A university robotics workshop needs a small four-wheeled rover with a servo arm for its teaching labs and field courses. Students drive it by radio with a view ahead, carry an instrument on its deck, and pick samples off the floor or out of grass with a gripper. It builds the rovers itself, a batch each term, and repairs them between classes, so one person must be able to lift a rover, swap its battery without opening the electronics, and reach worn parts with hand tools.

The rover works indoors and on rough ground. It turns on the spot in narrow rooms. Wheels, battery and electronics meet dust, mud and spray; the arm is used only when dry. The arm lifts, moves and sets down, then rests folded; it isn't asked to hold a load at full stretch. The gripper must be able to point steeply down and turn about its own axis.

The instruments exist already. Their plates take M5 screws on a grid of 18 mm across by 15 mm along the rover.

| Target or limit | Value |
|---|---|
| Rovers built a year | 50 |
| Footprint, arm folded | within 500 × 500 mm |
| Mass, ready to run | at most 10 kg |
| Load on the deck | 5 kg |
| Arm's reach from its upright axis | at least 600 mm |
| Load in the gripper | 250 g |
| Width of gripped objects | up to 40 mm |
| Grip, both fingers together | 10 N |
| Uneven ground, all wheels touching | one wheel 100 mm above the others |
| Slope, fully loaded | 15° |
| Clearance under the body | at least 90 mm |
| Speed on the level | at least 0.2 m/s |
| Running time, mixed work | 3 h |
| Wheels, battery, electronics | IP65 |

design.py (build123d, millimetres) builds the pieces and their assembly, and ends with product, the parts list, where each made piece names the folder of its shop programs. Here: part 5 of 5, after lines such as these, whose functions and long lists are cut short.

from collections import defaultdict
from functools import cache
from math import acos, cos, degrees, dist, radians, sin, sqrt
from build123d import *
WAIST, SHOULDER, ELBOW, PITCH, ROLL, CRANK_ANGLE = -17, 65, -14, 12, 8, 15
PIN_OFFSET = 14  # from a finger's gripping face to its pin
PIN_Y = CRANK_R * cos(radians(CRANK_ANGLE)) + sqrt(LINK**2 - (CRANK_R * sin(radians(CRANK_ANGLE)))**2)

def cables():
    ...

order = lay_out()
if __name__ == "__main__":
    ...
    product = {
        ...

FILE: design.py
        # Rails: 11.1 V from the battery through its own 20 A fuse and the lit power button (20 A), which is the stop and cuts every drive, to the
        #   sealed socket (25 A). Two leads of 2 x 1.5 mm2, which that fuse protects, run from its plug to an XT60 on each board. The controller
        #   doesn't ask the arm's and the wheels' peaks at once. There is no other input; the charging jack reaches only the pack's charging lead.
        # Control board: 10 A fuse in a holder; 5 V 5 A from its step-down converter for the computer (2.5 A), its USB units, the encoders and
        #   the fan (0.1 A, two wires), which stirs the sealed box's air against its walls; 3.3 V 0.2 A from that for the microcontroller.
        # Wheel motors, 1.4 A: one H-bridge each on the control board, limited to 2.8 A; their encoders: one timer's two inputs each; both by a
        #   six-core lead through the side cone to the socket on the wheel mount, and six wires from there through the motor cap.
        # Servos, 2.3 A and 1.4 A stalled, with overload cut-outs: driver and encoder in each case. The power hub (16.6 A with all stalled) has
        #   seven branches, each with a 3 A fuse in a holder, a 3 A plug and a three-wire lead of 0.35 mm2: one for each strong servo (2.3 A),
        #   and one for wrist roll and gripper in a chain (2.8 A). The hub has its data from the bus adapter, on the computer's USB.
        #   The six leads that cross the waist are taped into a flat loom between a clamp on the shroud and one on the turret.
        # Camera: 15-way flat lead, 300 long, to the computer. Antenna: coaxial lead to the wireless adapter. There are no brakes.
        "cables": cables(),
        "order": order,
        "show": [
            {"move": {"shoulder": -50, "elbow": 15, "wrist pitch": -30, "waist": -WAIST, "wrist roll": -ROLL}, "seconds": 1},
            {"move": {"roll": 250}, "seconds": 1.2},
            {"move": {"shoulder": -8, "elbow": 14, "wrist pitch": 2}, "seconds": 1},
            {"move": {"gripper": 70}, "seconds": 0.5},
            {"move": {"shoulder": -60, "elbow": 10, "wrist pitch": 30, "waist": 110, "wrist roll": 80}, "seconds": 1.4},
            {"move": {"shoulder": -20, "elbow": 20, "wrist pitch": 5}, "seconds": 0.8},
            {"move": {"gripper": 0}, "seconds": 0.4},
            {"move": {"shoulder": -55, "elbow": 0, "wrist pitch": 0, "waist": 0, "wrist roll": 0}, "seconds": 1},
        ],
        "spec": {"grams": 8750, "volts": 11.1, "run_hours": 3,
                 "work": [{"drive": "gripper", "by": "motor", "out": "left finger", "travel": int(PIN_Y - PIN_OFFSET), "newtons": 10, "rated": 300}]},
    }
